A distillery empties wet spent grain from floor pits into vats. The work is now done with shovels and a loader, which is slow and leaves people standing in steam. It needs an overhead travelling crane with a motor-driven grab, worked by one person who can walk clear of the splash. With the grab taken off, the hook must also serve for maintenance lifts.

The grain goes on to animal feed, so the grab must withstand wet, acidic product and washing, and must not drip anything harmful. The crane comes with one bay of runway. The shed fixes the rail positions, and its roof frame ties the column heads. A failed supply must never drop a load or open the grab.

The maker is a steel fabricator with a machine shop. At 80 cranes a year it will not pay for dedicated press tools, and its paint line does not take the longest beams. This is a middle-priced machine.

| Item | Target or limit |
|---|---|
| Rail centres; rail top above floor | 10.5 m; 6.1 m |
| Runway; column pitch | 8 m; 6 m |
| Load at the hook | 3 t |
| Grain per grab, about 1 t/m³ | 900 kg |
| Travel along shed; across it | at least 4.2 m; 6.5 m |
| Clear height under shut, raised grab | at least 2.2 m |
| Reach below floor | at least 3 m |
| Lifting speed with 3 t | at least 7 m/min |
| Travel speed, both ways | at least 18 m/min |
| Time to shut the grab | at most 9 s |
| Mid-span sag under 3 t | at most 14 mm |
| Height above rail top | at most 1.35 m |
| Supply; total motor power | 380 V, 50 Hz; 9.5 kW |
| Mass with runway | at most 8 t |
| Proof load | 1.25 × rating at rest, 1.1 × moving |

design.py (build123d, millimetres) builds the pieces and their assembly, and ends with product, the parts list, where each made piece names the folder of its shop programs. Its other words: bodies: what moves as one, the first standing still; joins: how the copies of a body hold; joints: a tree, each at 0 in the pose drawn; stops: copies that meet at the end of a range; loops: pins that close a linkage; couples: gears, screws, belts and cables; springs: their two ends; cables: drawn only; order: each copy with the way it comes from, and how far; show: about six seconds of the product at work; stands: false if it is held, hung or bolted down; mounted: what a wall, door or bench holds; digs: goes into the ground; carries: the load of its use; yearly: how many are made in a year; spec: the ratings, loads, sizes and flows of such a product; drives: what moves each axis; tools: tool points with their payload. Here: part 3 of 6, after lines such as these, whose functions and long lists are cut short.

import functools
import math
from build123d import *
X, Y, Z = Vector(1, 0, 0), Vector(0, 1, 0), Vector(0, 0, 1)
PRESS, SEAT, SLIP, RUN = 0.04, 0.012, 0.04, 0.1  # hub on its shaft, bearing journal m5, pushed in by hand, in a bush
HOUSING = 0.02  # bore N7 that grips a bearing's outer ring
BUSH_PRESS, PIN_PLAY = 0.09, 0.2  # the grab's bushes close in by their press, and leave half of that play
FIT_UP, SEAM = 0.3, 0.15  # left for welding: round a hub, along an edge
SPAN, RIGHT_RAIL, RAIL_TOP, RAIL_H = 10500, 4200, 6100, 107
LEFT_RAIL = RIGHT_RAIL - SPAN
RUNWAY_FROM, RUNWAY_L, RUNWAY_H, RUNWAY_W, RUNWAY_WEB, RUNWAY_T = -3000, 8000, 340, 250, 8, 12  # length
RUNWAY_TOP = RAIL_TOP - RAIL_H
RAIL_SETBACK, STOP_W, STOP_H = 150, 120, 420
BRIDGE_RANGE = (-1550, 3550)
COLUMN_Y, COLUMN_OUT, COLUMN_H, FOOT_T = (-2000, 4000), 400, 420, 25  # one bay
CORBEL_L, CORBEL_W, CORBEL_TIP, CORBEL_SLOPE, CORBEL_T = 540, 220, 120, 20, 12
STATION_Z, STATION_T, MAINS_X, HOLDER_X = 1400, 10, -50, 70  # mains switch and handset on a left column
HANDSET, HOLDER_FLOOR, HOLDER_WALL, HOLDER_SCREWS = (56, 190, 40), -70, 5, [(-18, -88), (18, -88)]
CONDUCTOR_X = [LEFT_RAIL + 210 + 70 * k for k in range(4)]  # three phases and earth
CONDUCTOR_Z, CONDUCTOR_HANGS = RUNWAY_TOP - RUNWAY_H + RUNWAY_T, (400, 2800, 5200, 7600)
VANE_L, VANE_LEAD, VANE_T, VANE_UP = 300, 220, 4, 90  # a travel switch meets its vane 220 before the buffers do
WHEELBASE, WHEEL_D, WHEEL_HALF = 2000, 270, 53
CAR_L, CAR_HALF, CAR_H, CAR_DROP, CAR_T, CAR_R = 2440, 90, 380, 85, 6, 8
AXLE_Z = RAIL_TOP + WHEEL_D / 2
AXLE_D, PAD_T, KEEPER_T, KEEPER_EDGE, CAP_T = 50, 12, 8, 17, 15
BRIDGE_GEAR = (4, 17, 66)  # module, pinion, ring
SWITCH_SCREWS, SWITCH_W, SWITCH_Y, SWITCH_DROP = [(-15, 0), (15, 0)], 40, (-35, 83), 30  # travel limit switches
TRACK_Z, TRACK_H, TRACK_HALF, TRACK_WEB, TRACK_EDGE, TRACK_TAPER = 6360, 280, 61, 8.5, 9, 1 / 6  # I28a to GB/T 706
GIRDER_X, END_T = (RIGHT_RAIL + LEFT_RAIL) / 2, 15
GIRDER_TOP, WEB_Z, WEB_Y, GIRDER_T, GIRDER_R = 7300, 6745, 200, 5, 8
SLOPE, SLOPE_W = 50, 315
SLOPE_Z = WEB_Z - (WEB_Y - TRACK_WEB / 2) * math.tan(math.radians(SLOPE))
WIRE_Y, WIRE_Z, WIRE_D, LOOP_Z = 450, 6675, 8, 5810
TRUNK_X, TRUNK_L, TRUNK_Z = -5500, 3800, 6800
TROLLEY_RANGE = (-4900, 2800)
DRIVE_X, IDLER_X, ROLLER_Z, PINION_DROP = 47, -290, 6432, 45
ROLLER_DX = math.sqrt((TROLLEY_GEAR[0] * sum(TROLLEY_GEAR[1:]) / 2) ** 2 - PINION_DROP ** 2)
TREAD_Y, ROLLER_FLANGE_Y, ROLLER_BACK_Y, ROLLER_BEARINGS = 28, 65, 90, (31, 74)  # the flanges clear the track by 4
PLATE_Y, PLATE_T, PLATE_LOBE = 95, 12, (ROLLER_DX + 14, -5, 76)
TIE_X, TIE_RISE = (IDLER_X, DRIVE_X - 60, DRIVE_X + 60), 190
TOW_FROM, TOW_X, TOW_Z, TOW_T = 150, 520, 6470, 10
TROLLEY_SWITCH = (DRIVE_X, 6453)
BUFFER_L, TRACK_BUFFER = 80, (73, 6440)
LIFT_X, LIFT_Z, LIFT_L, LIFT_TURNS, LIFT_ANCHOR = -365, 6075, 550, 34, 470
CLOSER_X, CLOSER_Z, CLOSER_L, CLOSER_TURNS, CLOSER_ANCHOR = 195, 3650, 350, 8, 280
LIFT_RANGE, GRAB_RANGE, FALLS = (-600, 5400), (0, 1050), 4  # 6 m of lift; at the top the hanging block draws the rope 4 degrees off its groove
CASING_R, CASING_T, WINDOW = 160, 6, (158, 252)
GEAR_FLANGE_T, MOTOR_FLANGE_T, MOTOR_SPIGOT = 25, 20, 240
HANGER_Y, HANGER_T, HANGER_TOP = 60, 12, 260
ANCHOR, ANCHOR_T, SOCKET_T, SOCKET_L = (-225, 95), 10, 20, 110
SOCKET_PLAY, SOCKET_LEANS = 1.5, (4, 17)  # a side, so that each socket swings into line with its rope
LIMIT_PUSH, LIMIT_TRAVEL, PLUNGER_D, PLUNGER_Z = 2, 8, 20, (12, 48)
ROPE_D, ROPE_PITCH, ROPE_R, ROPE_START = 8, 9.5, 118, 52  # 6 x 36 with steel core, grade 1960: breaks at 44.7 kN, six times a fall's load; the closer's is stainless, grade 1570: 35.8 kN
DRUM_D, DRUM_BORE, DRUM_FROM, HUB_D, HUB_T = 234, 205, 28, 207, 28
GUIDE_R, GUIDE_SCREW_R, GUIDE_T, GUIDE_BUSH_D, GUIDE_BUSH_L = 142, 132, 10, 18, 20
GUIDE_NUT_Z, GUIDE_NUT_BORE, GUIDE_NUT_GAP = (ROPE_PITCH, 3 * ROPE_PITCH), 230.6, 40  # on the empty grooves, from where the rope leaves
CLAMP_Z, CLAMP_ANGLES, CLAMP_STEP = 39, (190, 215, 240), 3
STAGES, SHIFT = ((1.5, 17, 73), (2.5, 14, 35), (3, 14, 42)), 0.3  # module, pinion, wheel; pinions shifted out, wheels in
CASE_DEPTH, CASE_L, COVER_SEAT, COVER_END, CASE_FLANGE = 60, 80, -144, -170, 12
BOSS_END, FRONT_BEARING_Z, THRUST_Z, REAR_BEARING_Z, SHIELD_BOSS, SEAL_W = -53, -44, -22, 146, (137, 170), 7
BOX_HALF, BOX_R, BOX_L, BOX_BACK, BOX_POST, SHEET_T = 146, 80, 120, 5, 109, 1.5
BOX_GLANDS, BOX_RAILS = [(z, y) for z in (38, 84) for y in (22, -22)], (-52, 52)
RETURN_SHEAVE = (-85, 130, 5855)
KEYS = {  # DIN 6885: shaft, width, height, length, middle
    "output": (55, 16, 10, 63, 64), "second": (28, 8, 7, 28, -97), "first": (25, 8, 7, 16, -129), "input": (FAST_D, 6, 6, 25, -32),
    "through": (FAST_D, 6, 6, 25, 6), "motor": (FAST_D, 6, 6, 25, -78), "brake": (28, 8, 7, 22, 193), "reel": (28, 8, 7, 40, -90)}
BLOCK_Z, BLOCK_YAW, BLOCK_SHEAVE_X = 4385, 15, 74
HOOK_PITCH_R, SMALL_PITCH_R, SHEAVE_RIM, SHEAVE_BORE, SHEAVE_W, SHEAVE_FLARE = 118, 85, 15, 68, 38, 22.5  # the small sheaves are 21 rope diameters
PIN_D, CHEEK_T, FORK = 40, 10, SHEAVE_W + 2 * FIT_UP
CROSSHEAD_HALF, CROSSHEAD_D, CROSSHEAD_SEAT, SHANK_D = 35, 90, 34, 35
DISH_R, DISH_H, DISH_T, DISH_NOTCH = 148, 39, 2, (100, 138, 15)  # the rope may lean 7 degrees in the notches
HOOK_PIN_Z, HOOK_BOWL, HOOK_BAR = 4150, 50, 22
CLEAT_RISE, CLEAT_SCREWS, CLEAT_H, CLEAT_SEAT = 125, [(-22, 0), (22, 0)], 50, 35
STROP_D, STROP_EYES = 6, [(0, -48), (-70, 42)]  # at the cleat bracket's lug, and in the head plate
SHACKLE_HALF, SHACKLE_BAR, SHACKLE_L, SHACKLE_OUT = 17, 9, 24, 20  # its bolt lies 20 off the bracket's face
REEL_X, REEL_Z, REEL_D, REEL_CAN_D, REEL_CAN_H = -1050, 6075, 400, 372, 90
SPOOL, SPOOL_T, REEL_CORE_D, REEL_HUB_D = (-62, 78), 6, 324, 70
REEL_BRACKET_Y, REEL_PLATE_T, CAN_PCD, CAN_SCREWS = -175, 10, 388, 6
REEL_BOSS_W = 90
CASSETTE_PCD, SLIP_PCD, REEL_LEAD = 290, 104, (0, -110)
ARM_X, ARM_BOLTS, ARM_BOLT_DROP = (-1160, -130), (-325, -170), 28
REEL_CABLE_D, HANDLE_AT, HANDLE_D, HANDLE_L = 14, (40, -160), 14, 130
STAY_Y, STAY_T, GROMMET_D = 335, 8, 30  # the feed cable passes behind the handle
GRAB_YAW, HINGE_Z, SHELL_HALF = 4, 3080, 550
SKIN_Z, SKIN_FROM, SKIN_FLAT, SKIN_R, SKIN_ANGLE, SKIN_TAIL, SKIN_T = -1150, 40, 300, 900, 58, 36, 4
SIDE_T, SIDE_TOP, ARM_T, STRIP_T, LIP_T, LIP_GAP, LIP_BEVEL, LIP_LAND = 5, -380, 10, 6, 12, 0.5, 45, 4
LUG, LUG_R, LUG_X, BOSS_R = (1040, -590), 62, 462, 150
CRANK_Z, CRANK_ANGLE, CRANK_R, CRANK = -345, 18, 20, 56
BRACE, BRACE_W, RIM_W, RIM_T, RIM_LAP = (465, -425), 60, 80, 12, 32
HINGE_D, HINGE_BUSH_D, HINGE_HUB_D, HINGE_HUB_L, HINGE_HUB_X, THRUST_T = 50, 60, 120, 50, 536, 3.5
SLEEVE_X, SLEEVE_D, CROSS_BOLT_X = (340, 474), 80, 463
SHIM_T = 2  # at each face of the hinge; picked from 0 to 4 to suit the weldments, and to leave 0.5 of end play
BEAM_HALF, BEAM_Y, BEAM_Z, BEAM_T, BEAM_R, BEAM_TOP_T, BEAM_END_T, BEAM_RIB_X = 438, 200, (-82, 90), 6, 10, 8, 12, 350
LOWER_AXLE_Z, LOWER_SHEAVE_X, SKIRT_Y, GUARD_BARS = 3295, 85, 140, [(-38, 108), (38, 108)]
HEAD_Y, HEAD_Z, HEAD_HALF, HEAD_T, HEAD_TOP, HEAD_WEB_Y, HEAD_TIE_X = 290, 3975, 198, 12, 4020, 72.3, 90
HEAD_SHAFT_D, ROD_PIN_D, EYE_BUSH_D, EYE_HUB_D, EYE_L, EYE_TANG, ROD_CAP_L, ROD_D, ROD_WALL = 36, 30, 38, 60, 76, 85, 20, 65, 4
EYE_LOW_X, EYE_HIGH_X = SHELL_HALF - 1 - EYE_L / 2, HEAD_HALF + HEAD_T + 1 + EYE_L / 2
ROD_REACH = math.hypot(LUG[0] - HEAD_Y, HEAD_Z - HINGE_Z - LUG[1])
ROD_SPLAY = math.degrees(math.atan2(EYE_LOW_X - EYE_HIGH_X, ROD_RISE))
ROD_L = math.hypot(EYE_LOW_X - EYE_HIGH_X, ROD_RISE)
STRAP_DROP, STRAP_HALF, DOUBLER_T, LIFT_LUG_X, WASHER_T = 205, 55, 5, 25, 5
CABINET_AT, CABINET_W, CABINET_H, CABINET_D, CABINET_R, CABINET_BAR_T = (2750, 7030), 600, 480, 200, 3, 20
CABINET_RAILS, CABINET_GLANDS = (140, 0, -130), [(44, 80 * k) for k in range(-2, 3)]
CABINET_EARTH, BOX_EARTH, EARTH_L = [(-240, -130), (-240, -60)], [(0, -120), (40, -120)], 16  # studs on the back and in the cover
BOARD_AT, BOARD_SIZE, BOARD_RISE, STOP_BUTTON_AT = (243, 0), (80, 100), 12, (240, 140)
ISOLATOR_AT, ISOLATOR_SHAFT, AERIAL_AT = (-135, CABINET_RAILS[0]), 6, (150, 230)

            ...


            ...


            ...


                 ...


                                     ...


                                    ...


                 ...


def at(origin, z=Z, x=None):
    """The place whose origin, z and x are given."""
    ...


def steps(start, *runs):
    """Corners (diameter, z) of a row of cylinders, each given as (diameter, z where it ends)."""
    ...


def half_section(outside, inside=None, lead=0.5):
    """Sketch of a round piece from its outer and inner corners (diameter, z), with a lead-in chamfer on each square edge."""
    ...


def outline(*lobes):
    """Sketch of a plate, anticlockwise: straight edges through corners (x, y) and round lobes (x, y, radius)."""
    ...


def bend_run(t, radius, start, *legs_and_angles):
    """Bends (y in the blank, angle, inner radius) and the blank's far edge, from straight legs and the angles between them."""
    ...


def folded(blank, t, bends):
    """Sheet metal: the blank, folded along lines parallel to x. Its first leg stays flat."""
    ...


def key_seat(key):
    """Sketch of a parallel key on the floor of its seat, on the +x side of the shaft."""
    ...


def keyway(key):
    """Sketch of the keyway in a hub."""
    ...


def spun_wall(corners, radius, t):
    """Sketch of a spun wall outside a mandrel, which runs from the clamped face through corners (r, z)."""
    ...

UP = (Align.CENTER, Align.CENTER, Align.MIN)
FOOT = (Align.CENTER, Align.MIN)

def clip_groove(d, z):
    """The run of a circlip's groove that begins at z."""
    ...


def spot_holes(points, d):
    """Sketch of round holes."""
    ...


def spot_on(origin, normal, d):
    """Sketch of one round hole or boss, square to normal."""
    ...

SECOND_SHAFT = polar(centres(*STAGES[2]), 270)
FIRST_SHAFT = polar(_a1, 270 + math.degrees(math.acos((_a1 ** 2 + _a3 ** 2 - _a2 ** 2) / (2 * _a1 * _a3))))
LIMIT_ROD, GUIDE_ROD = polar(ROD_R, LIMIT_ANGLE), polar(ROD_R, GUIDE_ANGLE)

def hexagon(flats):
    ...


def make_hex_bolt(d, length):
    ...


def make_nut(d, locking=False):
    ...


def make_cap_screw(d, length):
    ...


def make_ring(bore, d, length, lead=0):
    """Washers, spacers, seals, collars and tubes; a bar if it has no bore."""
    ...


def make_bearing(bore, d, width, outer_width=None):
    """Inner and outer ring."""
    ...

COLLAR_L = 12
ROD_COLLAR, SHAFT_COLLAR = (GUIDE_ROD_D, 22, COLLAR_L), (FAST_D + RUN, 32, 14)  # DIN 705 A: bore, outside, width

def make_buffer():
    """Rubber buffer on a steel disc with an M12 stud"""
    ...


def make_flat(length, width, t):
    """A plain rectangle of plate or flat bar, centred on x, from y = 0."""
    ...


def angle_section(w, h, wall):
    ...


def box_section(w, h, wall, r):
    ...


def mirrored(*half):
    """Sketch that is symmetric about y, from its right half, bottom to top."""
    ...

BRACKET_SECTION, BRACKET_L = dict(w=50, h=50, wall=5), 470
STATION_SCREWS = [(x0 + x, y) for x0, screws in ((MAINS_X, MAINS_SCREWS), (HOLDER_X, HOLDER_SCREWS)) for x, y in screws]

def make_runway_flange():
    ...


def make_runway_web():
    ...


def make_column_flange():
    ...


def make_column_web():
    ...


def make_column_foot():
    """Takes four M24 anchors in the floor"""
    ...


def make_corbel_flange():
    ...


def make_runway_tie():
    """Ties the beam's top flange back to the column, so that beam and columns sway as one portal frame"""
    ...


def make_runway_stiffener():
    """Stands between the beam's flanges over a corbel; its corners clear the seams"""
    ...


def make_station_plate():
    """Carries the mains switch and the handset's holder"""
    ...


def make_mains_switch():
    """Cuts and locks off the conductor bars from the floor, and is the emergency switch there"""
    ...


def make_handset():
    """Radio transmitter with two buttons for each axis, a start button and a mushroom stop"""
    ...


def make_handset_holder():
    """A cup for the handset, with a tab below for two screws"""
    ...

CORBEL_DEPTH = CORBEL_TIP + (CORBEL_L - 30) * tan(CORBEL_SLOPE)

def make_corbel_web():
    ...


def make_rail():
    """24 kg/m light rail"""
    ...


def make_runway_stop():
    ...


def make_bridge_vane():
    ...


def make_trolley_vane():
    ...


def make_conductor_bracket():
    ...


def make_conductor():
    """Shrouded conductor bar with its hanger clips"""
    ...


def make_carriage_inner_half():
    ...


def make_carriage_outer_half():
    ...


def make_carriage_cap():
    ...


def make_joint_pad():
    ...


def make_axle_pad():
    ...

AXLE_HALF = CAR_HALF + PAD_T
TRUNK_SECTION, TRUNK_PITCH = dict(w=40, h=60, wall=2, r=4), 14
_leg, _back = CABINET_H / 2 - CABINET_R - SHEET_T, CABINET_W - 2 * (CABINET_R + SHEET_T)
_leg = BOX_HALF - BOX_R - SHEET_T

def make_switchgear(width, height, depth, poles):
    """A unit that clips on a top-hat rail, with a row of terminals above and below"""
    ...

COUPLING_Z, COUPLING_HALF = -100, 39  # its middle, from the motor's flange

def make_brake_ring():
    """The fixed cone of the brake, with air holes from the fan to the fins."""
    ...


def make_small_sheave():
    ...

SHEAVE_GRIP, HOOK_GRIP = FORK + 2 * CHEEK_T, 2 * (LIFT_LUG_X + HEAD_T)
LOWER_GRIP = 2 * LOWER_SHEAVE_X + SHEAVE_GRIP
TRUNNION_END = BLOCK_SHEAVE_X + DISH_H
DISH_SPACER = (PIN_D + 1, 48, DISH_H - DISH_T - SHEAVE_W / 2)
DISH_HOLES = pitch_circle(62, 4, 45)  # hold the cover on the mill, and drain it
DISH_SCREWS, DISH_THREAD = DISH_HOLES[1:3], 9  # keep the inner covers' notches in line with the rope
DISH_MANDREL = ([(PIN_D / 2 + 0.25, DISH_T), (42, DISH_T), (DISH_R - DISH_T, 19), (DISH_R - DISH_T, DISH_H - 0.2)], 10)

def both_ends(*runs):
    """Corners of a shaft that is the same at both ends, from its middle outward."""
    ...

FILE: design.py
def make_crosshead():
    end = TRUNNION_END - 0.5
    with BuildPart() as part:
        revolve(half_section(both_ends((CROSSHEAD_D, CROSSHEAD_HALF), (PIN_D - SLIP / 2, end), (24, end + 38)), lead=1), Axis.Z)
        extrude(spot_on((CROSSHEAD_SEAT, 0, 0), X, 52.2), CROSSHEAD_D, mode=Mode.SUBTRACT)
        extrude(spot_on((0, 0, 0), X, SHANK_D + 0.5), CROSSHEAD_D, both=True, mode=Mode.SUBTRACT)
        for side in (-1, 1):
            extrude(spot_holes(DISH_SCREWS, 5).moved(Pos(0, 0, side * CROSSHEAD_HALF)), -side * DISH_THREAD, mode=Mode.SUBTRACT)
    return part.part


def make_sheave_cover():
    """Half of a sheave's housing, with two notches in its rim for the rope."""
    near, far, depth = DISH_NOTCH
    with BuildPart() as part:
        revolve(spun_wall(*DISH_MANDREL, DISH_T), Axis.Z)
        with Locations(*[(DISH_R / 2, side * (near + far) / 2, DISH_H) for side in (-1, 1)]):
            Box(DISH_R, far - near, 2 * depth, mode=Mode.SUBTRACT)
        extrude(spot_holes(DISH_HOLES, 5.5), DISH_H, mode=Mode.SUBTRACT)
    return part.part


def make_cover_spacer():
    return make_ring(*DISH_SPACER)


HOOK_NUT_Z, NUT_PIN_D, NUT_PIN_UP = CROSSHEAD_SEAT + 12, 6, 20


def make_hook():
    """Forged shank hook; z = 0 is the crosshead's axis."""
    centre = Vector(0, HOOK_PIN_Z - BLOCK_Z - PIN_D / 2 - HOOK_BAR + HOOK_BOWL)
    neck = centre.Y + 2 * HOOK_BOWL * sin(60)
    with BuildPart() as part:
        with BuildLine() as path:
            CenterArc((-HOOK_BOWL, neck), HOOK_BOWL, 0, -60)
            CenterArc(centre, HOOK_BOWL, 120, 240)
        sweep(spot_on((0, 0, neck), Z, 2 * HOOK_BAR), path.wire().moved(Location(Plane.XZ)))
        with Locations((HOOK_BOWL, 0, centre.Y)):
            Cone(HOOK_BAR, 8, 36, align=UP)
        revolve(half_section([(2 * HOOK_BAR, neck), (SHANK_D, neck + 30)] + steps(neck + 30, (SHANK_D, HOOK_NUT_Z - 1), (30, HOOK_NUT_Z + 32)), lead=0), Axis.Z)
        latch = outline((HOOK_BOWL - 4, centre.Y + 28), (HOOK_BOWL, centre.Y + 32), (12, neck), (8, neck - 4))
        extrude(latch.moved(Location(Plane.XZ)), 6, both=True)
        extrude(spot_on((0, 0, HOOK_NUT_Z + NUT_PIN_UP), Y, NUT_PIN_D), SHANK_D, both=True, mode=Mode.SUBTRACT)
    return part.part


def make_hook_nut():
    with BuildPart() as part:
        extrude(hexagon(50), 28)
        Hole(15)
        extrude(spot_on((0, 0, NUT_PIN_UP), Y, NUT_PIN_D), SHANK_D, both=True, mode=Mode.SUBTRACT)
    return part.part


def make_end_washer():
    return make_ring(24.5, 60, WASHER_T)


def make_cleat_bracket():
    with BuildPart() as part:
        with BuildSketch():
            add(outline((*STROP_EYES[0], 26), (24, CLEAT_RISE + 18, 12), (-24, CLEAT_RISE + 18, 12)))
            Circle(12.5, mode=Mode.SUBTRACT)
            add(spot_holes([(x, CLEAT_RISE) for x, _ in CLEAT_SCREWS], 5), mode=Mode.SUBTRACT)
        extrude(amount=WASHER_T)
    return part.part


def make_strop_lug():
    """Stands out from the cleat bracket (x = 0), and fills the shackle's jaw"""
    with BuildPart() as part:
        extrude(outline((0, -16), (SHACKLE_OUT, 0, 12), (0, 16)), SHACKLE_HALF - SHACKLE_BAR, both=True)
        extrude(spot_on((SHACKLE_OUT, 0, 0), Z, 9), SHACKLE_HALF, both=True, mode=Mode.SUBTRACT)
    return part.part


def make_strop_shackle():
    """Its bolt lies along x, and its bow hangs down"""
    jaw = SHACKLE_HALF - SHACKLE_BAR
    with BuildPart() as part:
        extrude(outline((SHACKLE_HALF, 10), (-SHACKLE_HALF, 10), (0, -SHACKLE_L, SHACKLE_HALF)), 10, both=True)
        extrude(outline((jaw, 20), (-jaw, 20), (0, -SHACKLE_L, jaw)), 20, both=True, mode=Mode.SUBTRACT)
        extrude(outline((0, 0, 8.5), (-50, 4), (-50, -4)).moved(Location(Plane.YZ)), 30, both=True, mode=Mode.INTERSECT)
        extrude(spot_on((0, 0, 0), X, 9), 30, both=True, mode=Mode.SUBTRACT)
    return part.part


def make_cable_cleat():
    """Strain relief for the reel's cable, which runs along y; the screw across its slit squeezes the sheath."""
    with BuildPart() as part:
        Box(66, 60, CLEAT_H, align=UP)
        fillet(part.edges().filter_by(Axis.Y).group_by(Axis.Z)[-1], 14)
        extrude(spot_on((0, 0, CLEAT_H / 2), Y, REEL_CABLE_D - 0.4), 30, both=True, mode=Mode.SUBTRACT)
        with Locations((20, 0, CLEAT_H / 2)):
            Box(40, 60, 2, mode=Mode.SUBTRACT)
        with Locations(*[(*p, CLEAT_H) for p in CLEAT_SCREWS]):
            CounterBoreHole(2.75, 5, CLEAT_H - CLEAT_SEAT)
    return part.part


# ---------------------------------------------------------------- cable reel; z is the world's y
ARM_SECTION = dict(w=75, h=50, wall=6)
ARM_TOP = LIFT_Z + HANGER_TOP
SLIP_RINGS, ARBOR_L = (SPOOL[1] + 4, SPOOL[1] + 64), 53
_wall = REEL_CAN_D / 2 - SHEET_T
CAN_MANDREL = ([(20, SHEET_T), (_wall, SHEET_T), (_wall, REEL_CAN_H), (REEL_D / 2, REEL_CAN_H)], 4.5)


def make_reel_arm():
    with BuildPart() as part:
        extrude(angle_section(**ARM_SECTION), width(ARM_X))
        for x in ARM_BOLTS:
            extrude(spot_on((0, ARM_BOLT_DROP, x - ARM_X[0]), X, 13.5), ARM_SECTION["wall"], mode=Mode.SUBTRACT)
    return part.part


def make_reel_foot():
    return make_flat(250, 240, REEL_PLATE_T)


def make_reel_bracket():
    top = ARM_TOP - REEL_Z
    with BuildPart() as part:
        extrude(outline((0, -50, 16), (58, 10), (105, top), (-105, top), (-58, 10)), REEL_PLATE_T)
        Hole(12.25)
    return part.part


def make_reel_boss():
    """Square pad on the bracket, under the shaft's nut."""
    with BuildPart() as part:
        with BuildSketch():
            with Locations((0, 10)):
                RectangleRounded(REEL_BOSS_W, REEL_BOSS_W, 12)
            Circle(12.25, mode=Mode.SUBTRACT)
        extrude(amount=REEL_PLATE_T)
    return part.part


def make_reel_shaft():
    """Stands still, and carries the spring's arbor, the bearings and the slip rings"""
    face = REEL_BRACKET_Y + REEL_PLATE_T
    with BuildPart() as part:
        revolve(half_section(steps(face - 56, (24, face), (36, SPOOL[0] - ARBOR_L), (28 - SLIP, SPOOL[0]), (25, SPOOL[1]), clip_groove(25, SPOOL[1]),
                                   (25, SLIP_RINGS[0]), (20 + 2 * PRESS, SLIP_RINGS[1]), clip_groove(20, SLIP_RINGS[1]), (20, SLIP_RINGS[1] + 5))), Axis.Z)
        extrude(key_seat(KEYS["reel"]), 10, mode=Mode.SUBTRACT)
    return part.part


def make_reel_hub():
    a, b = SPOOL
    with BuildPart() as part:
        revolve(half_section(steps(a, (REEL_HUB_D - FIT_UP, a + SPOOL_T), (REEL_HUB_D + 8, b - SPOOL_T), (REEL_HUB_D - FIT_UP, b)),
                             steps(a, (47 - HOUSING, a + 12), (40, b - 12), (47 - HOUSING, b))), Axis.Z)
    return part.part


def make_reel_flange():
    with BuildPart() as part:
        with BuildSketch():
            Circle(REEL_D / 2)
            Circle(REEL_HUB_D / 2, mode=Mode.SUBTRACT)
            add(spot_holes(pitch_circle(CAN_PCD, CAN_SCREWS) + pitch_circle(CASSETTE_PCD, 4, 45) + pitch_circle(SLIP_PCD, 2), 5), mode=Mode.SUBTRACT)
            add(spot_holes([REEL_LEAD], GROMMET_D), mode=Mode.SUBTRACT)
        extrude(amount=SPOOL_T)
    return part.part


CORE_L, CORE_T, CORE_HOLE, CORE_HOLE_D = width(SPOOL) - 2 * SPOOL_T, 4, 20, 24


def make_reel_core():
    with BuildPart() as part:
        add(make_ring(REEL_CORE_D - 2 * CORE_T, REEL_CORE_D, CORE_L))
        extrude(spot_on((0, 0, CORE_HOLE), -Y, CORE_HOLE_D), REEL_CORE_D, mode=Mode.SUBTRACT)
    return part.part


def make_core_grommet():
    """Lies flush under the first turn of cable; its bead catches inside the core"""
    with BuildPart() as part:
        revolve(half_section(steps(-CORE_T - 3, (CORE_HOLE_D + 2, -CORE_T - 0.6), (CORE_HOLE_D + 0.6, -0.5)), steps(-CORE_T - 3, (REEL_CABLE_D + 2, -0.5))), Axis.Z)
    return part.part


def make_reel_can():
    with BuildPart() as part:
        revolve(spun_wall(*CAN_MANDREL, SHEET_T), Axis.Z)
        extrude(spot_holes(pitch_circle(CAN_PCD, CAN_SCREWS), 5.5), REEL_CAN_H, mode=Mode.SUBTRACT)
    return part.part


def make_rear_reel_can():
    with BuildPart() as part:
        add(make_reel_can())
        extrude(spot_holes([(HANDLE_AT[0], -HANDLE_AT[1])], HANDLE_D + 2), SHEET_T, mode=Mode.SUBTRACT)
    return part.part


def make_reel_handle():
    """For winding up the spring; it stands on the spool's flange."""
    return make_ring(0, HANDLE_D, REEL_CAN_H + HANDLE_L)


def make_cable_stay():
    """Leads the feed cable round the handle's path to the reel's axis; x is the world's y"""
    top, h = ARM_TOP - REEL_Z - 5, 40
    with BuildPart() as part:
        with BuildSketch():
            add(outline((HANGER_Y, top - h), (STAY_Y - h / 2, top - h), (STAY_Y - h / 2, 50), (STAY_Y + h / 2, 50), (STAY_Y, top - h / 2, h / 2), (HANGER_Y, top)))
            add(spot_holes([(150, top - h / 2), (270, top - h / 2), (STAY_Y, 180), (STAY_Y, 70)], 10), mode=Mode.SUBTRACT)  # for cable ties
        extrude(amount=STAY_T)
    return part.part


def make_spring_cassette():
    """Spiral band spring in its retaining ring"""
    with BuildPart() as part:
        revolve(half_section(steps(0, (CASSETTE_PCD + 20, 2), (274, 54)), steps(0, (80, 2), (270, 54)), 0), Axis.Z)
        extrude(spot_holes(pitch_circle(CASSETTE_PCD, 4, 45), 5.5), 2, mode=Mode.SUBTRACT)
        with BuildSketch(Plane.XY.offset(2)):
            with BuildLine():
                for band in (0, 1.2):
                    for k in range(14):
                        CenterArc((3.5 - 3.5 * (-1) ** k, 0), 30.1 + 7 * k + band, 180 * k, 180)
                for x in (30.1, 30.1 + 7 * 14):
                    Line((x, 0), (x + 1.2, 0))
            make_face()
        extrude(amount=50)
    return part.part


def make_spring_arbor():
    """Keyed on the shaft, between its shoulder and the bearing's inner ring"""
    with BuildPart() as part:
        revolve(half_section(steps(0, (32, 3), (60, ARBOR_L)), steps(0, (KEYS["reel"][0], ARBOR_L))), Axis.Z)
        extrude(keyway(KEYS["reel"]), ARBOR_L, mode=Mode.SUBTRACT)
    return part.part


def make_brush_gear():
    """The turning half of the slip-ring unit"""
    with BuildPart() as part:
        revolve(half_section(steps(0, (120, 5), (90, 66)), steps(0, (60.4, 66))), Axis.Z)
        extrude(spot_holes(pitch_circle(SLIP_PCD, 2), 5.5), 5, mode=Mode.SUBTRACT)
    return part.part


# ---------------------------------------------------------------- grab shells
SKIN_BENDS, SKIN_BLANK = bend_run(SKIN_T, SKIN_R - SKIN_T, SKIN_FROM, SKIN_FLAT - SKIN_FROM, SKIN_ANGLE, SKIN_TAIL)
_middle = 2 * CRANK_R + ARM_T
_slant = (CRANK - _middle * (1 - cos(CRANK_ANGLE))) / sin(CRANK_ANGLE)
CRANK_RISE = _middle * sin(CRANK_ANGLE) + _slant * cos(CRANK_ANGLE)
ARM_HEEL = [(90, SIDE_TOP), (250, -428), (1010, -785)]  # the arm's lower edge on the side plate
GUIDE_BENDS, GUIDE_BLANK = bend_run(ARM_T, CRANK_R, 0, 80, 8, 120)


def on_skin(inward, along=0, angle=SKIN_ANGLE):
    """A point inside the skin's outer face at an angle of its curve, and so far along the tangent."""
    return tuple(Vector(SKIN_FLAT, SKIN_Z + SKIN_R) + polar(SKIN_R - inward, angle - 90) + polar(along, angle))[:2]


def blank_shell_skin():
    return mirrored((SHELL_HALF, SKIN_FROM), (SHELL_HALF, SKIN_BLANK))


def make_shell_skin():
    return folded(blank_shell_skin(), SKIN_T, SKIN_BENDS)


def make_shell_side():
    inward = SKIN_T + SEAM
    with BuildPart() as part:
        with BuildSketch():
            with BuildLine():
                ThreePointArc(*[on_skin(inward, 0, a) for a in (0, SKIN_ANGLE / 2, SKIN_ANGLE)])
                Polyline(on_skin(inward), on_skin(inward, SKIN_TAIL), (960, -650), (500, SIDE_TOP), (LIP_GAP, SIDE_TOP), (LIP_GAP, SKIN_Z),
                         (SKIN_FROM - 1, SKIN_Z), (SKIN_FROM - 1, SKIN_Z + inward), on_skin(inward, 0, 0))
            make_face()
        extrude(amount=SIDE_T)
    return part.part


def make_shell_lip():
    """Wear plate under the skin, bevelled from below."""
    with BuildPart() as part:
        add(make_flat(2 * SHELL_HALF, SKIN_FLAT, LIP_T))
        rise = LIP_T - LIP_LAND
        extrude(outline((0, 0), (rise / tan(LIP_BEVEL), 0), (0, rise)).moved(Location(Plane.YZ)), SHELL_HALF, both=True, mode=Mode.SUBTRACT)
    return part.part


def make_side_lip():
    with BuildPart() as part:
        (x0, y0), (x1, y1) = ARM_HEEL[:2]
        extrude(outline((LIP_GAP, SKIN_Z), (x1, SKIN_Z), (x1, y1 - 1), (x0, y0 - 1), (LIP_GAP, y0 - 1)), STRIP_T)
    return part.part


def crank_bends(hand): return bend_run(ARM_T, CRANK_R, CRANK_Z, 0, hand * CRANK_ANGLE, _slant, -hand * CRANK_ANGLE, 0)


def blank_arm(cranked):
    """From the hinge boss down along the shell's rim to the rod lug. A cranked arm's edges are square across its bends."""
    inner, outer, stretch = [(62, -170)], [(490, CRANK_Z - 25), (262, -150)], 0
    if cranked:
        (first, second), end = crank_bends(1)
        zone, stretch = end - second[0], end - CRANK_Z - CRANK_RISE
        inner = [(64, end), (64, second[0]), (85, CRANK_Z + zone), (85, CRANK_Z)]
        outer = [outer[0], (462, CRANK_Z), (462, CRANK_Z + zone), (286, second[0]), (286, end)]
    with BuildSketch() as sketch:
        add(outline((0, stretch, BOSS_R), *inner, *ARM_HEEL, on_skin(2, SKIN_TAIL), (*LUG, LUG_R), (945, -580), *outer))
        add(spot_holes([(0, stretch)], HINGE_HUB_D + FIT_UP), mode=Mode.SUBTRACT)
        add(spot_holes([LUG], ROD_PIN_D), mode=Mode.SUBTRACT)
    return sketch.sketch


def make_straight_arm():
    with BuildPart() as part:
        extrude(blank_arm(False), ARM_T)
    return part.part


def make_right_cranked_arm():
    return folded(blank_arm(True), ARM_T, crank_bends(1)[0])


def make_left_cranked_arm():
    with BuildPart() as part:
        add(make_right_cranked_arm())
        mirror(about=Plane.XY.offset(ARM_T / 2), mode=Mode.REPLACE)
    return part.part


def make_rod_lug():
    inward = SKIN_T + SEAM
    with BuildPart() as part:
        with BuildSketch():
            add(outline(on_skin(inward, 0, 48), on_skin(inward, 0, 53), on_skin(inward), on_skin(inward, SKIN_TAIL), (*LUG, LUG_R), (925, -730)))
            add(spot_holes([LUG], ROD_PIN_D), mode=Mode.SUBTRACT)
        extrude(amount=ARM_T)
    return part.part


def make_rim_bar():
    return make_flat(2 * LUG_X, RIM_W, RIM_T)


BRACE_SECTION = dict(w=BRACE_W, h=BRACE_W, wall=4, r=8)


def make_shell_brace():
    with BuildPart() as part:
        extrude(box_section(**BRACE_SECTION), SHELL_HALF - SIDE_T, both=True)
    return part.part


def blank_shell_guide():
    return mirrored((50, 0), (35, GUIDE_BLANK - 15, 15))


def make_shell_guide():
    """Flared tongue that leads the other shell into line as the grab shuts."""
    return folded(blank_shell_guide(), ARM_T, GUIDE_BENDS)


def make_hinge_hub():
    return make_ring(HINGE_BUSH_D, HINGE_HUB_D, HINGE_HUB_L, 1)


def make_hinge_bush():
    with BuildPart() as part:
        revolve(half_section(steps(-THRUST_T, (80, 0), (HINGE_BUSH_D + BUSH_PRESS, HINGE_HUB_L)), steps(-THRUST_T, (HINGE_D, HINGE_HUB_L))), Axis.Z)
    return part.part


def make_thrust_washer():
    return make_ring(HINGE_D + 1, 90, 3)


HINGE_CAP_X = HINGE_HUB_X + HINGE_HUB_L + THRUST_T + SHIM_T


def make_hinge_pin():
    """Pin with the round cap as its head; z is the distance from the middle of the beam."""
    with BuildPart() as part:
        revolve(half_section(steps(SLEEVE_X[0] + 40, (HINGE_D - PIN_PLAY, HINGE_CAP_X), (98, HINGE_CAP_X + 16)), lead=1), Axis.Z)
        extrude(spot_on((0, 0, CROSS_BOLT_X), X, 10.5), HINGE_D, both=True, mode=Mode.SUBTRACT)
    return part.part


# ---------------------------------------------------------------- lower beam
_leg = width(BEAM_Z) - BEAM_R - BEAM_T
BEAM_BENDS, BEAM_BLANK = bend_run(BEAM_T, BEAM_R, 0, _leg, 90, 2 * (BEAM_Y - BEAM_R - BEAM_T), 90, _leg)
BEAM_TOP = HINGE_Z + BEAM_Z[1] + BEAM_TOP_T


def blank_beam_channel():
    with BuildSketch() as sketch:
        Rectangle(2 * BEAM_HALF, BEAM_BLANK, align=FOOT)
        add(spot_holes([(0, BEAM_BLANK / 2)], 20), mode=Mode.SUBTRACT)  # drain
    return sketch.sketch


def make_beam_channel():
    return folded(blank_beam_channel(), BEAM_T, BEAM_BENDS)


def make_beam_top():
    return make_flat(2 * BEAM_HALF, 2 * BEAM_Y + 16, BEAM_TOP_T)


def make_beam_end():
    with BuildPart() as part:
        extrude(mirrored((BEAM_Y - 10, BEAM_Z[0] + 10, 18), (BEAM_Y + 4, BEAM_Z[1] + BEAM_TOP_T + 6, 4)), BEAM_END_T)
        Hole((SLEEVE_D + FIT_UP) / 2)
    return part.part


def make_beam_rib():
    """Holds the inner end of the hinge sleeve"""
    side, floor = BEAM_Y - BEAM_T - FIT_UP, BEAM_Z[0] + BEAM_T
    with BuildPart() as part:
        extrude(mirrored((side - 15, floor), (side, floor + 15), (side, BEAM_Z[1] - FIT_UP)), BEAM_TOP_T)
        Hole((SLEEVE_D + FIT_UP) / 2)
    return part.part


def make_hinge_sleeve():
    with BuildPart() as part:
        revolve(half_section(steps(SLEEVE_X[0], (SLEEVE_D, SLEEVE_X[1])), steps(SLEEVE_X[0], (HINGE_D, SLEEVE_X[1])), 1), Axis.Z)
        extrude(spot_on((0, 0, CROSS_BOLT_X), X, 10.5), SLEEVE_D, both=True, mode=Mode.SUBTRACT)
    return part.part


def make_block_cheek():
    foot = BEAM_TOP - LOWER_AXLE_Z
    with BuildPart() as part:
        with BuildSketch():
            add(mirrored((SKIRT_Y, foot), (SKIRT_Y, foot + 85), (*GUARD_BARS[1], 22)))
            Circle(PIN_D / 2, mode=Mode.SUBTRACT)
            add(spot_holes(GUARD_BARS, 17.5), mode=Mode.SUBTRACT)
        extrude(amount=CHEEK_T)
    return part.part


def make_block_skirt():
    return make_flat(290, 75, BEAM_TOP_T)


# ---------------------------------------------------------------- rods and head
HEAD_SPACER = (36.4, 42.4, HEAD_HALF - STRAP_HALF - CHEEK_T - FIT_UP)
HEAD_SHOULDER = EYE_HIGH_X + EYE_L / 2 + 0.5
ROD_PIN_GRIP = SHELL_HALF + ARM_T - LUG_X
EYE_T = 20


def make_rod_tube():
    with BuildPart() as part:
        with Locations((0, 0, -ROD_D)):
            add(make_ring(ROD_D - 2 * ROD_WALL, ROD_D, ROD_L + 2 * ROD_D))
        for z, keep in ((0, Keep.TOP), (ROD_L, Keep.BOTTOM)):
            split(bisect_by=Plane((0, 0, z), z_dir=(-sin(ROD_SPLAY), 0, cos(ROD_SPLAY))), keep=keep)
    return part.part


def make_rod_cap():
    with BuildPart() as part:
        revolve(half_section([(52, 0), (ROD_D + 3, ROD_CAP_L - 5), (ROD_D + 3, ROD_CAP_L)], lead=0), Axis.Z)
    return part.part


def make_rod_eye():
    with BuildPart() as part:
        extrude(outline((0, 0, 48), (23, EYE_TANG), (-23, EYE_TANG)), EYE_T)
        Hole((EYE_HUB_D + FIT_UP) / 2)
    return part.part


def make_eye_hub():
    return make_ring(EYE_BUSH_D, EYE_HUB_D, EYE_L - 4, 1)


def make_eye_bush():
    return make_ring(ROD_PIN_D, EYE_BUSH_D + BUSH_PRESS, EYE_L, 0.5)


PIN_HEAD_D, PIN_HEAD_L, PIN_FLATS = 44, 12, 36


def make_rod_pin():
    grip = ROD_PIN_GRIP
    with BuildPart() as part:
        revolve(half_section(steps(-PIN_HEAD_L, (PIN_HEAD_D, 0), (ROD_PIN_D - PIN_PLAY, grip), (24, grip + 38)), lead=1), Axis.Z)
        with Locations(*[(side * (PIN_FLATS / 2 + 5), 0, -PIN_HEAD_L) for side in (-1, 1)]):
            Box(10, PIN_HEAD_D, PIN_HEAD_L, align=UP, mode=Mode.SUBTRACT)
    return part.part


def make_head_shaft():
    end = HEAD_SHOULDER
    with BuildPart() as part:
        revolve(half_section(both_ends((HEAD_SHAFT_D, HEAD_HALF + HEAD_T), (ROD_PIN_D - PIN_PLAY, end), (24, end + 38)), lead=1), Axis.Z)
    return part.part


def make_head_plate():
    with BuildPart() as part:
        with BuildSketch():
            add(mirrored((100, -105, 20), (HEAD_Y, 0, 62)))
            add(spot_holes([(-HEAD_Y, 0), (HEAD_Y, 0)], HEAD_SHAFT_D + FIT_UP), mode=Mode.SUBTRACT)
            add(spot_holes(CLEAT_SCREWS, 5), mode=Mode.SUBTRACT)
            add(spot_holes(STROP_EYES[1:], 2 * STROP_D), mode=Mode.SUBTRACT)
        extrude(amount=HEAD_T)
    return part.part


def make_head_web():
    with BuildPart() as part:
        with BuildSketch():
            add(mirrored((140, -35), (HEAD_HALF, 20), (HEAD_HALF, HEAD_TOP - CLOSER_Z - TIE_RISE)))
            add(spot_holes([(-HEAD_TIE_X, 0), (HEAD_TIE_X, 0)], 25), mode=Mode.SUBTRACT)
        extrude(amount=CHEEK_T)
    return part.part


def make_head_top():
    return make_flat(2 * HEAD_HALF, 220, HEAD_T)


def make_lifting_lug():
    foot = HEAD_TOP + HEAD_T - HOOK_PIN_Z
    with BuildPart() as part:
        extrude(outline((-95, foot), (95, foot), (0, 0, 48)), HEAD_T)
        Hole(PIN_D / 2)
    return part.part


def make_sheave_strap():
    """Face plate of the return sheave that hangs on the near head shaft; its swing on the shaft is left out"""
    with BuildPart() as part:
        with BuildSketch():
            add(mirrored((38, -80, 15), (82, -10, 15), (STRAP_HALF, 75), (STRAP_HALF, STRAP_DROP + 30)))
            Circle(PIN_D / 2, mode=Mode.SUBTRACT)
        extrude(amount=CHEEK_T)
    return part.part


def make_strap_doubler():
    """Six-sided pad on the near strap; the pin's end lies in its bore."""
    with BuildPart() as part:
        extrude(mirrored((36, -72, 8), (73, -10, 8), (46, 56, 8)), DOUBLER_T)
        Hole(PIN_D / 2 + 12)
    return part.part


def make_strap_ear():
    with BuildPart() as part:
        extrude(outline((-36, -95), (36, -95), (0, 0, 55)), CHEEK_T)
        Hole((HEAD_SHAFT_D + FIT_UP) / 2)
    return part.part


def make_head_spacer():
    return make_ring(*HEAD_SPACER)


# ---------------------------------------------------------------- where the assemblies stand
def mesh(turn, teeth, other_teeth, bearing):
    """How a gear is turned that lies at that bearing from one that is turned so."""
    return bearing + 180 + (180 - (turn - bearing) * teeth) / other_teeth


def bearing_of(a, b): return math.degrees(math.atan2(b[1] - a[1], b[0] - a[0]))
def lifted(z, p=(0, 0)): return Pos(*p, z)
def turned(angle): return Rot(0, 0, angle)
def point(place, *p): return tuple(round(v, 3) for v in (place * Pos(*p)).position)
def way(place, v): return tuple(round(c, 6) for c in (place * Pos(Vector(v))).position - place.position)


FLIP, WORLD, SIDES = Rot(180, 0, 0), Location(), (-1, 1)
RAIL_X = (RIGHT_RAIL, LEFT_RAIL)
COLUMNS = [Pos(x + side * COLUMN_OUT, y) * turned(90 * side) for x, side in zip(RAIL_X, (1, -1)) for y in COLUMN_Y]  # y points into the bay
CORBELS = [column * lifted(RUNWAY_TOP - RUNWAY_H - CORBEL_T) for column in COLUMNS]
STATION = COLUMNS[2] * at((0, 0, STATION_Z), Y, -X)  # y is up
STATION_FACE = STATION * lifted(STATION_T)
CARRIAGES = [Pos(RIGHT_RAIL, 0, AXLE_Z) * turned(180), Pos(LEFT_RAIL, 0, AXLE_Z)]  # x points to the girder
AXLES = [car * at((0, end * side * WHEELBASE / 2, 0), X, Z) for car, side in zip(CARRIAGES, (1, -1)) for end in (1, -1)]
DRIVEN_AXLES = AXLES[::2]
BRIDGE_DRIVES = [axle * Pos(centres(*BRIDGE_GEAR), 0, AXLE_HALF) for axle in DRIVEN_AXLES]
BRIDGE_PINIONS = [drive * turned(mesh(0, BRIDGE_GEAR[2], BRIDGE_GEAR[1], 0)) for drive in BRIDGE_DRIVES]
GIRDER = [Pos(GIRDER_X, 0, 0), Pos(GIRDER_X, 0, 0) * turned(180)]  # its right end and near side, then its left end and far side

SLOPES = [g * Pos(0, -TRACK_WEB / 2, SLOPE_Z) * Rot(180 - SLOPE, 0, 0) for g in GIRDER]
CABINET = at((CABINET_AT[0], WEB_Y + CABINET_BAR_T, CABINET_AT[1]), Y, -X)
PANEL = CABINET * lifted(BOX_BACK)
ROLLERS = [at((x, 0, ROLLER_Z), side * Y, X) for side in SIDES for x in (DRIVE_X - ROLLER_DX, DRIVE_X + ROLLER_DX, IDLER_X)]
SIDE_PLATES, IDLER_PLATES = ([at((x, s * PLATE_Y, ROLLER_Z), s * Y, -s * X) for s in SIDES] for x in (DRIVE_X, IDLER_X))
TROLLEY_DRIVE = at((DRIVE_X, -PLATE_Y - PLATE_T, ROLLER_Z - PINION_DROP), -Y, X)
SWITCHES = [CARRIAGES[0] * at((-CAR_HALF, 0, -SWITCH_DROP), -X, Y), at((TROLLEY_SWITCH[0], PLATE_Y + PLATE_T, TROLLEY_SWITCH[1]), Y, -X)]
BRIDGE_VANES = [at((RIGHT_RAIL + STOP_W, y - side * (VANE_LEAD - VANE_L / 2), RUNWAY_TOP + STOP_W / 2), Y, X) for y, side in zip(BRIDGE_RANGE, SIDES)]
TROLLEY_VANES = [SLOPES[1] * at((GIRDER_X - DRIVE_X - x + side * (VANE_LEAD - VANE_L / 2), VANE_UP, GIRDER_T), Y, -X) for x, side in zip(TROLLEY_RANGE, SIDES)]
TRACK_STOPS = [at((x + travel + side * (BUFFER_L + reach), 0, TRACK_BUFFER[1]), -side * X, -Y)
               for x, travel, side, reach in zip((IDLER_X, DRIVE_X + ROLLER_DX), TROLLEY_RANGE, SIDES, (75, 90))]
TRUNK_ENDS = [at((x, WEB_Y + TRUNK_SECTION["w"] / 2, TRUNK_Z), side * X, Y) for x, side in zip((TRUNK_X, TRUNK_X + 2 * TRUNK_L), SIDES)]

GRAB = turned(GRAB_YAW)
LIFT, CLOSER = at((LIFT_X, 0, LIFT_Z), X, Y), GRAB * at((CLOSER_X, 0, CLOSER_Z), -X, -Y)
HOISTS, LENGTHS, ANCHORS = (LIFT, CLOSER), (LIFT_L, CLOSER_L), (LIFT_ANCHOR, CLOSER_ANCHOR)
FALL_Z = [ROPE_START + ROPE_PITCH * turns for turns in (LIFT_TURNS, CLOSER_TURNS)]
PAY_OUT = math.radians(ROPE_R) / FALLS  # travel of the block for a degree of the drum
DRUM_RANGES = [[travel / PAY_OUT for travel in span] for span in (LIFT_RANGE, GRAB_RANGE)]
GUIDE_RANGES = [[-turn * ROPE_PITCH / 360 for turn in span[::-1]] for span in DRUM_RANGES]
SECOND_TURN = mesh(0, STAGES[2][2], STAGES[2][1], bearing_of((0, 0), SECOND_SHAFT))
FIRST_TURN = mesh(SECOND_TURN, STAGES[1][2], STAGES[1][1], bearing_of(SECOND_SHAFT, FIRST_SHAFT))
INPUT_TURN = mesh(FIRST_TURN, STAGES[0][2], STAGES[0][1], bearing_of(FIRST_SHAFT, (0, 0)))
SECONDS = [h * Pos(*SECOND_SHAFT) * turned(SECOND_TURN) for h in HOISTS]
FIRSTS = [h * Pos(*FIRST_SHAFT) * turned(FIRST_TURN) for h in HOISTS]
INPUTS = [h * turned(INPUT_TURN) for h in HOISTS]
MOTORS = [h * lifted(length) for h, length in zip(HOISTS, LENGTHS)]
ROTORS = [m * turned(INPUT_TURN) for m in MOTORS]
SHAFT_COLLARS = [m * lifted(COUPLING_Z - COUPLING_HALF - SHAFT_COLLAR[2]) * turned(sum(WINDOW) / 2) for m in MOTORS]
GUIDE_NUTS = [h * lifted(z + sum(GUIDE_NUT_Z) / 2) for h, z in zip(HOISTS, FALL_Z)]
GUIDES = [h * lifted(z + GUIDE_NUT_Z[1]) for h, z in zip(HOISTS, FALL_Z)]
ROD_SHIFTS = (0, LIMIT_PUSH)  # the shut grab holds its switch open
DEAD_ENDS = [h * lifted(z) for h, z in zip(HOISTS, ANCHORS)]
SOCKETS = [end * Pos(*ANCHOR) * turned(angle) for end, angle in zip(DEAD_ENDS, SOCKET_LEANS)]
CLAMPS = [h * turned(a) * at((DRUM_D / 2, 0, CLAMP_Z), Y, Z) for h in HOISTS for a in CLAMP_ANGLES]
COLLARS = [h * lifted(z, p) * turned(bearing_of((0, 0), p)) for h, length, fall, (low, high) in zip(HOISTS, LENGTHS, FALL_Z, GUIDE_RANGES)
           for p, z in ((GUIDE_ROD, -COLLAR_L), (GUIDE_ROD, length), (LIMIT_ROD, fall + GUIDE_NUT_Z[1] + low - COLLAR_L),
                        (LIMIT_ROD, fall + GUIDE_NUT_Z[1] + high + GUIDE_T))]
CONTROL_BOX = LIFT * at((0, 0, COVER_END), -Z, -X)  # y is up, -x the far side
BOX_PANEL = CONTROL_BOX * lifted(BOX_BACK)
GLANDS = ([(PANEL * at((x, -CABINET_H / 2, z), -Y, X), SHEET_T) for z, x in CABINET_GLANDS] +
          [(BOX_PANEL * at((-BOX_HALF, y, z), -X, Y), SHEET_T) for z, y in BOX_GLANDS] + [(Pos(TOW_X, WIRE_Y, TOW_Z) * FLIP, TOW_T)])
COVER_FITTINGS = [PANEL * lifted(CABINET_D + SHEET_T, p) for p in (STOP_BUTTON_AT, ISOLATOR_AT)]
AERIAL = PANEL * at((AERIAL_AT[1], -CABINET_H / 2, AERIAL_AT[0]), -Y, X)
EARTH_STUDS = [panel * place for panel, depth, (back, cover) in ((PANEL, CABINET_D, CABINET_EARTH), (BOX_PANEL, BOX_L, BOX_EARTH))
               for place in (Pos(*back), lifted(depth, cover) * FLIP)]
BLOCK = lifted(BLOCK_Z) * turned(BLOCK_YAW)
TRUNNIONS = [BLOCK * at((0, 0, 0), side * X, side * Y) for side in SIDES]  # y is up
HOOK_SHEAVES = [BLOCK * at((side * BLOCK_SHEAVE_X, 0, 0), side * X, Z) for side in SIDES]
HOOK = GRAB * lifted(BLOCK_Z) * turned(90)
SMALL_SHEAVES = [at(RETURN_SHEAVE, -Y, X), GRAB * at((0, -HEAD_Y, HEAD_Z - STRAP_DROP), Y, -X)] + [
    GRAB * at((side * LOWER_SHEAVE_X, 0, LOWER_AXLE_Z), X, Y) for side in SIDES]
CLEATS = [TRUNNIONS[0] * Pos(0, CLEAT_RISE, TRUNNION_END + WASHER_T), GRAB * at((-HEAD_HALF - HEAD_T, 0, HEAD_Z), -X, -Y)]
SHACKLE = TRUNNIONS[0] * Pos(*STROP_EYES[0], TRUNNION_END + WASHER_T + SHACKLE_OUT)  # x is its bolt's axis, y is up
REEL = at((REEL_X, 0, REEL_Z), Y, -X)
REEL_FACES = [REEL * lifted(SPOOL[0]) * FLIP, REEL * lifted(SPOOL[1])]
SHELLS = [GRAB * at((0, 0, HINGE_Z), side * X, side * Y) for side in SIDES]  # near, far; x runs outward, y up, z along the hinge
HINGES = SHELLS  # the same places serve the left and the right end of the beam
HEAD_ENDS = [GRAB * at((0, 0, HEAD_Z), side * X, side * Y) for side in SIDES]
HUBS = [hinge * lifted(HINGE_HUB_X - crank) for crank in (CRANK, 0) for hinge in HINGES]
CORNERS = [(sx, sy) for sy in SIDES for sx in SIDES]
RODS = [GRAB * at((sx * EYE_LOW_X, sy * LUG[0], HINGE_Z + LUG[1]), (0, sy * (HEAD_Y - LUG[0]), HEAD_Z - HINGE_Z - LUG[1]), -sx * X) for sx, sy in CORNERS]
ROD_ENDS = [rod * end for rod in RODS for end in (WORLD, Pos(EYE_LOW_X - EYE_HIGH_X, 0, ROD_REACH) * FLIP)]
EYES = [end * at((0, 0, 0), X, Y) for end in ROD_ENDS]
ROD_PINS = [GRAB * at((sx * (SHELL_HALF + ARM_T), sy * LUG[0], HINGE_Z + LUG[1]), -sx * X, Y) for sx, sy in CORNERS]
HEAD_NUTS = [GRAB * at((sx * HEAD_SHOULDER, sy * HEAD_Y, HEAD_Z), sx * X, Y) for sx, sy in CORNERS]
CLIP_PINS = [(place * lifted(-grip / 2), grip) for place, grip in (
    (SMALL_SHEAVES[0], SHEAVE_GRIP), (SMALL_SHEAVES[1], SHEAVE_GRIP), (GRAB * at((0, 0, LOWER_AXLE_Z), X, Y), LOWER_GRIP),
    (GRAB * at((0, 0, HOOK_PIN_Z), X, Y), HOOK_GRIP))]
TIES = [at((x, 0, LIFT_Z + TIE_RISE), Y, X) for x in TIE_X]
HEAD_TIES = [GRAB * at((side * HEAD_TIE_X, 0, CLOSER_Z + TIE_RISE), Y, X) for side in SIDES]
HEAD_GRIP, ANCHOR_GRIP = HEAD_WEB_Y + CHEEK_T, SOCKET_T / 2 + SOCKET_PLAY + ANCHOR_T

# Bearings
WHEEL_BEARINGS = [axle * lifted(z) for axle in AXLES for z in (-WHEEL_HALF, WHEEL_HALF - 20)]
ROLLER_RACES = [roller * lifted(z) for roller in ROLLERS for z in ROLLER_BEARINGS]
# A ball bearing in the case locates each fast shaft; the roller bearing in the cover lets its end float.
GEAR_BEARINGS, COVER_BEARINGS = ([shaft * lifted(z) for pair in zip(INPUTS, FIRSTS) for shaft in pair] for z in (-CASE_L, COVER_SEAT - 14))
PINION_BEARINGS = [shaft * lifted(z) for shaft in SECONDS for z in (0, -CASE_DEPTH - 16)]
DRUM_BEARINGS = [m * lifted(-MOTOR_FLANGE_T - 22) for m in MOTORS]
MOTOR_BEARINGS = [m * lifted(z) for m in MOTORS for z in (FRONT_BEARING_Z, REAR_BEARING_Z)]
THRUST_BEARINGS = [m * lifted(THRUST_Z) for m in MOTORS] + [BLOCK * lifted(CROSSHEAD_SEAT)]
SHEAVE_BEARINGS = [place * lifted(-SHEAVE_W / 2) for place in SMALL_SHEAVES + HOOK_SHEAVES]
REEL_BEARINGS = [REEL * lifted(z) for z in (SPOOL[0], SPOOL[1] - 12)]


def copies(piece, places): return [place * piece for place in places]


if __name__ == "__main__":
    b6210, b204, b6012, b6016, b6005 = (make_bearing(*s) for s in ((50, 90, 20), (20, 47, 14), (60, 95, 18), (80, 125, 22), (25, 47, 12)))
    b206, b5008 = make_bearing(30, 62, 16), make_bearing(PIN_D, SHEAVE_BORE, SHEAVE_W, SHEAVE_W - 2)
    brake_ring, small_sheave, end_washer, lock_nut = make_brake_ring(), make_small_sheave(), make_end_washer(), make_nut(24, True)
    starter = make_switchgear(90, 80, 95, 8)
    assembly = Compound(children=[
        *copies(make_column_foot(), [column * Pos(0, -COLUMN_H / 2) * turned(90) for column in COLUMNS]),  # Column foot
        *copies(make_column_web(), [column * at((-RUNWAY_WEB / 2, -COLUMN_H / 2, FOOT_T), X, Y) for column in COLUMNS]),  # Column web
        *copies(make_column_flange(), [column * at((0, y, FOOT_T), -Y, X) for column in COLUMNS for y in (0, RUNWAY_T - COLUMN_H)]),  # Column flange
        *copies(make_corbel_web(), [corbel * at((-CORBEL_T / 2, 0, 0), X, Y) for corbel in CORBELS]),  # Corbel web
        *copies(make_corbel_flange(), [corbel * edge for corbel in CORBELS for edge in (WORLD, lifted(-CORBEL_DEPTH) * Rot(CORBEL_SLOPE, 0, 0) * lifted(-CORBEL_T))]),  # Corbel flange
        *copies(make_runway_web(), [at((x - RUNWAY_WEB / 2, RUNWAY_FROM, RUNWAY_TOP - RUNWAY_H / 2), X, -Z) for x in RAIL_X]),  # Runway web
        *copies(make_runway_flange(), [Pos(x, RUNWAY_FROM, RUNWAY_TOP - drop) for x in RAIL_X for drop in (RUNWAY_H, RUNWAY_T)]),  # Runway flange
        *copies(make_runway_stiffener(), [at((x + s * RUNWAY_WEB / 2, y + s * RUNWAY_T / 2, RUNWAY_TOP - RUNWAY_H + RUNWAY_T), -s * Y, s * X) for x in RAIL_X for y in COLUMN_Y for s in SIDES]),  # Runway stiffener
        *copies(make_runway_tie(), [column * lifted(RUNWAY_TOP - RUNWAY_T) for column in COLUMNS]),  # Runway tie
        *copies(make_rail(), [at((x, RUNWAY_FROM + RAIL_SETBACK, RUNWAY_TOP), Y, -X) for x in RAIL_X]),  # Rail
        *copies(make_runway_stop(), [Pos(x, RUNWAY_FROM + y, RUNWAY_TOP) for x in RAIL_X for y in (75, RUNWAY_L - 75)]),  # Runway stop
        *copies(make_bridge_vane(), BRIDGE_VANES),  # Bridge vane
        *copies(make_trolley_vane(), TROLLEY_VANES),  # Trolley vane
        *copies(make_conductor_bracket(), [at((LEFT_RAIL + RUNWAY_WEB / 2, RUNWAY_FROM + y, CONDUCTOR_Z), X, Y) for y in CONDUCTOR_HANGS]),  # Conductor bracket
        *copies(make_conductor(), [at((x, RUNWAY_FROM, CONDUCTOR_Z), Y, -X) for x in CONDUCTOR_X]),  # Conductor bar
        *copies(make_hex_bolt(8, 20), [Pos(x, RUNWAY_FROM + y + 25, CONDUCTOR_Z + BRACKET_SECTION["wall"]) for x in CONDUCTOR_X for y in CONDUCTOR_HANGS]),  # Conductor bolt
        STATION * make_station_plate(),  # Station plate-1
        STATION_FACE * Pos(MAINS_X, 0) * make_mains_switch(),  # Mains switch-1
        STATION_FACE * Pos(HOLDER_X, 0) * make_handset_holder(),  # Handset holder-1
        *copies(make_cap_screw(5, 12), [STATION_FACE * lifted(HOLDER_WALL, p) for p in STATION_SCREWS]),  # Station screw
        STATION_FACE * Pos(HOLDER_X, HOLDER_FLOOR, HOLDER_WALL + 0.5) * make_handset(),  # Handset-1

        *copies(make_carriage_inner_half(), [car * at((0, 0, -CAR_DROP), Z, -Y) for car in CARRIAGES]),  # Carriage inner half
        *copies(make_carriage_outer_half(), [car * at((0, 0, -CAR_DROP), Z, Y) for car in CARRIAGES]),  # Carriage outer half
        *copies(make_carriage_cap(), [car * at((0, s * CAR_L / 2, CAR_H / 2 - CAR_DROP), s * Y, X) for car in CARRIAGES for s in SIDES]),  # Carriage cap
        *copies(make_buffer(), [car * at((0, s * (CAR_L / 2 + CAP_T), CAR_H / 2 - CAR_DROP), s * Y, X) for car in CARRIAGES for s in SIDES] +
                [stop * Pos(TRACK_BUFFER[0], 0) for stop in TRACK_STOPS]),  # Buffer
        *copies(make_joint_pad(), [car * at((CAR_HALF, 0, 0), X, Y) for car in CARRIAGES]),  # Joint pad
        *copies(make_axle_pad(), [axle * lifted(z) for axles, z in ((AXLES, -AXLE_HALF), (AXLES[1::2], CAR_HALF)) for axle in axles]),  # Axle pad
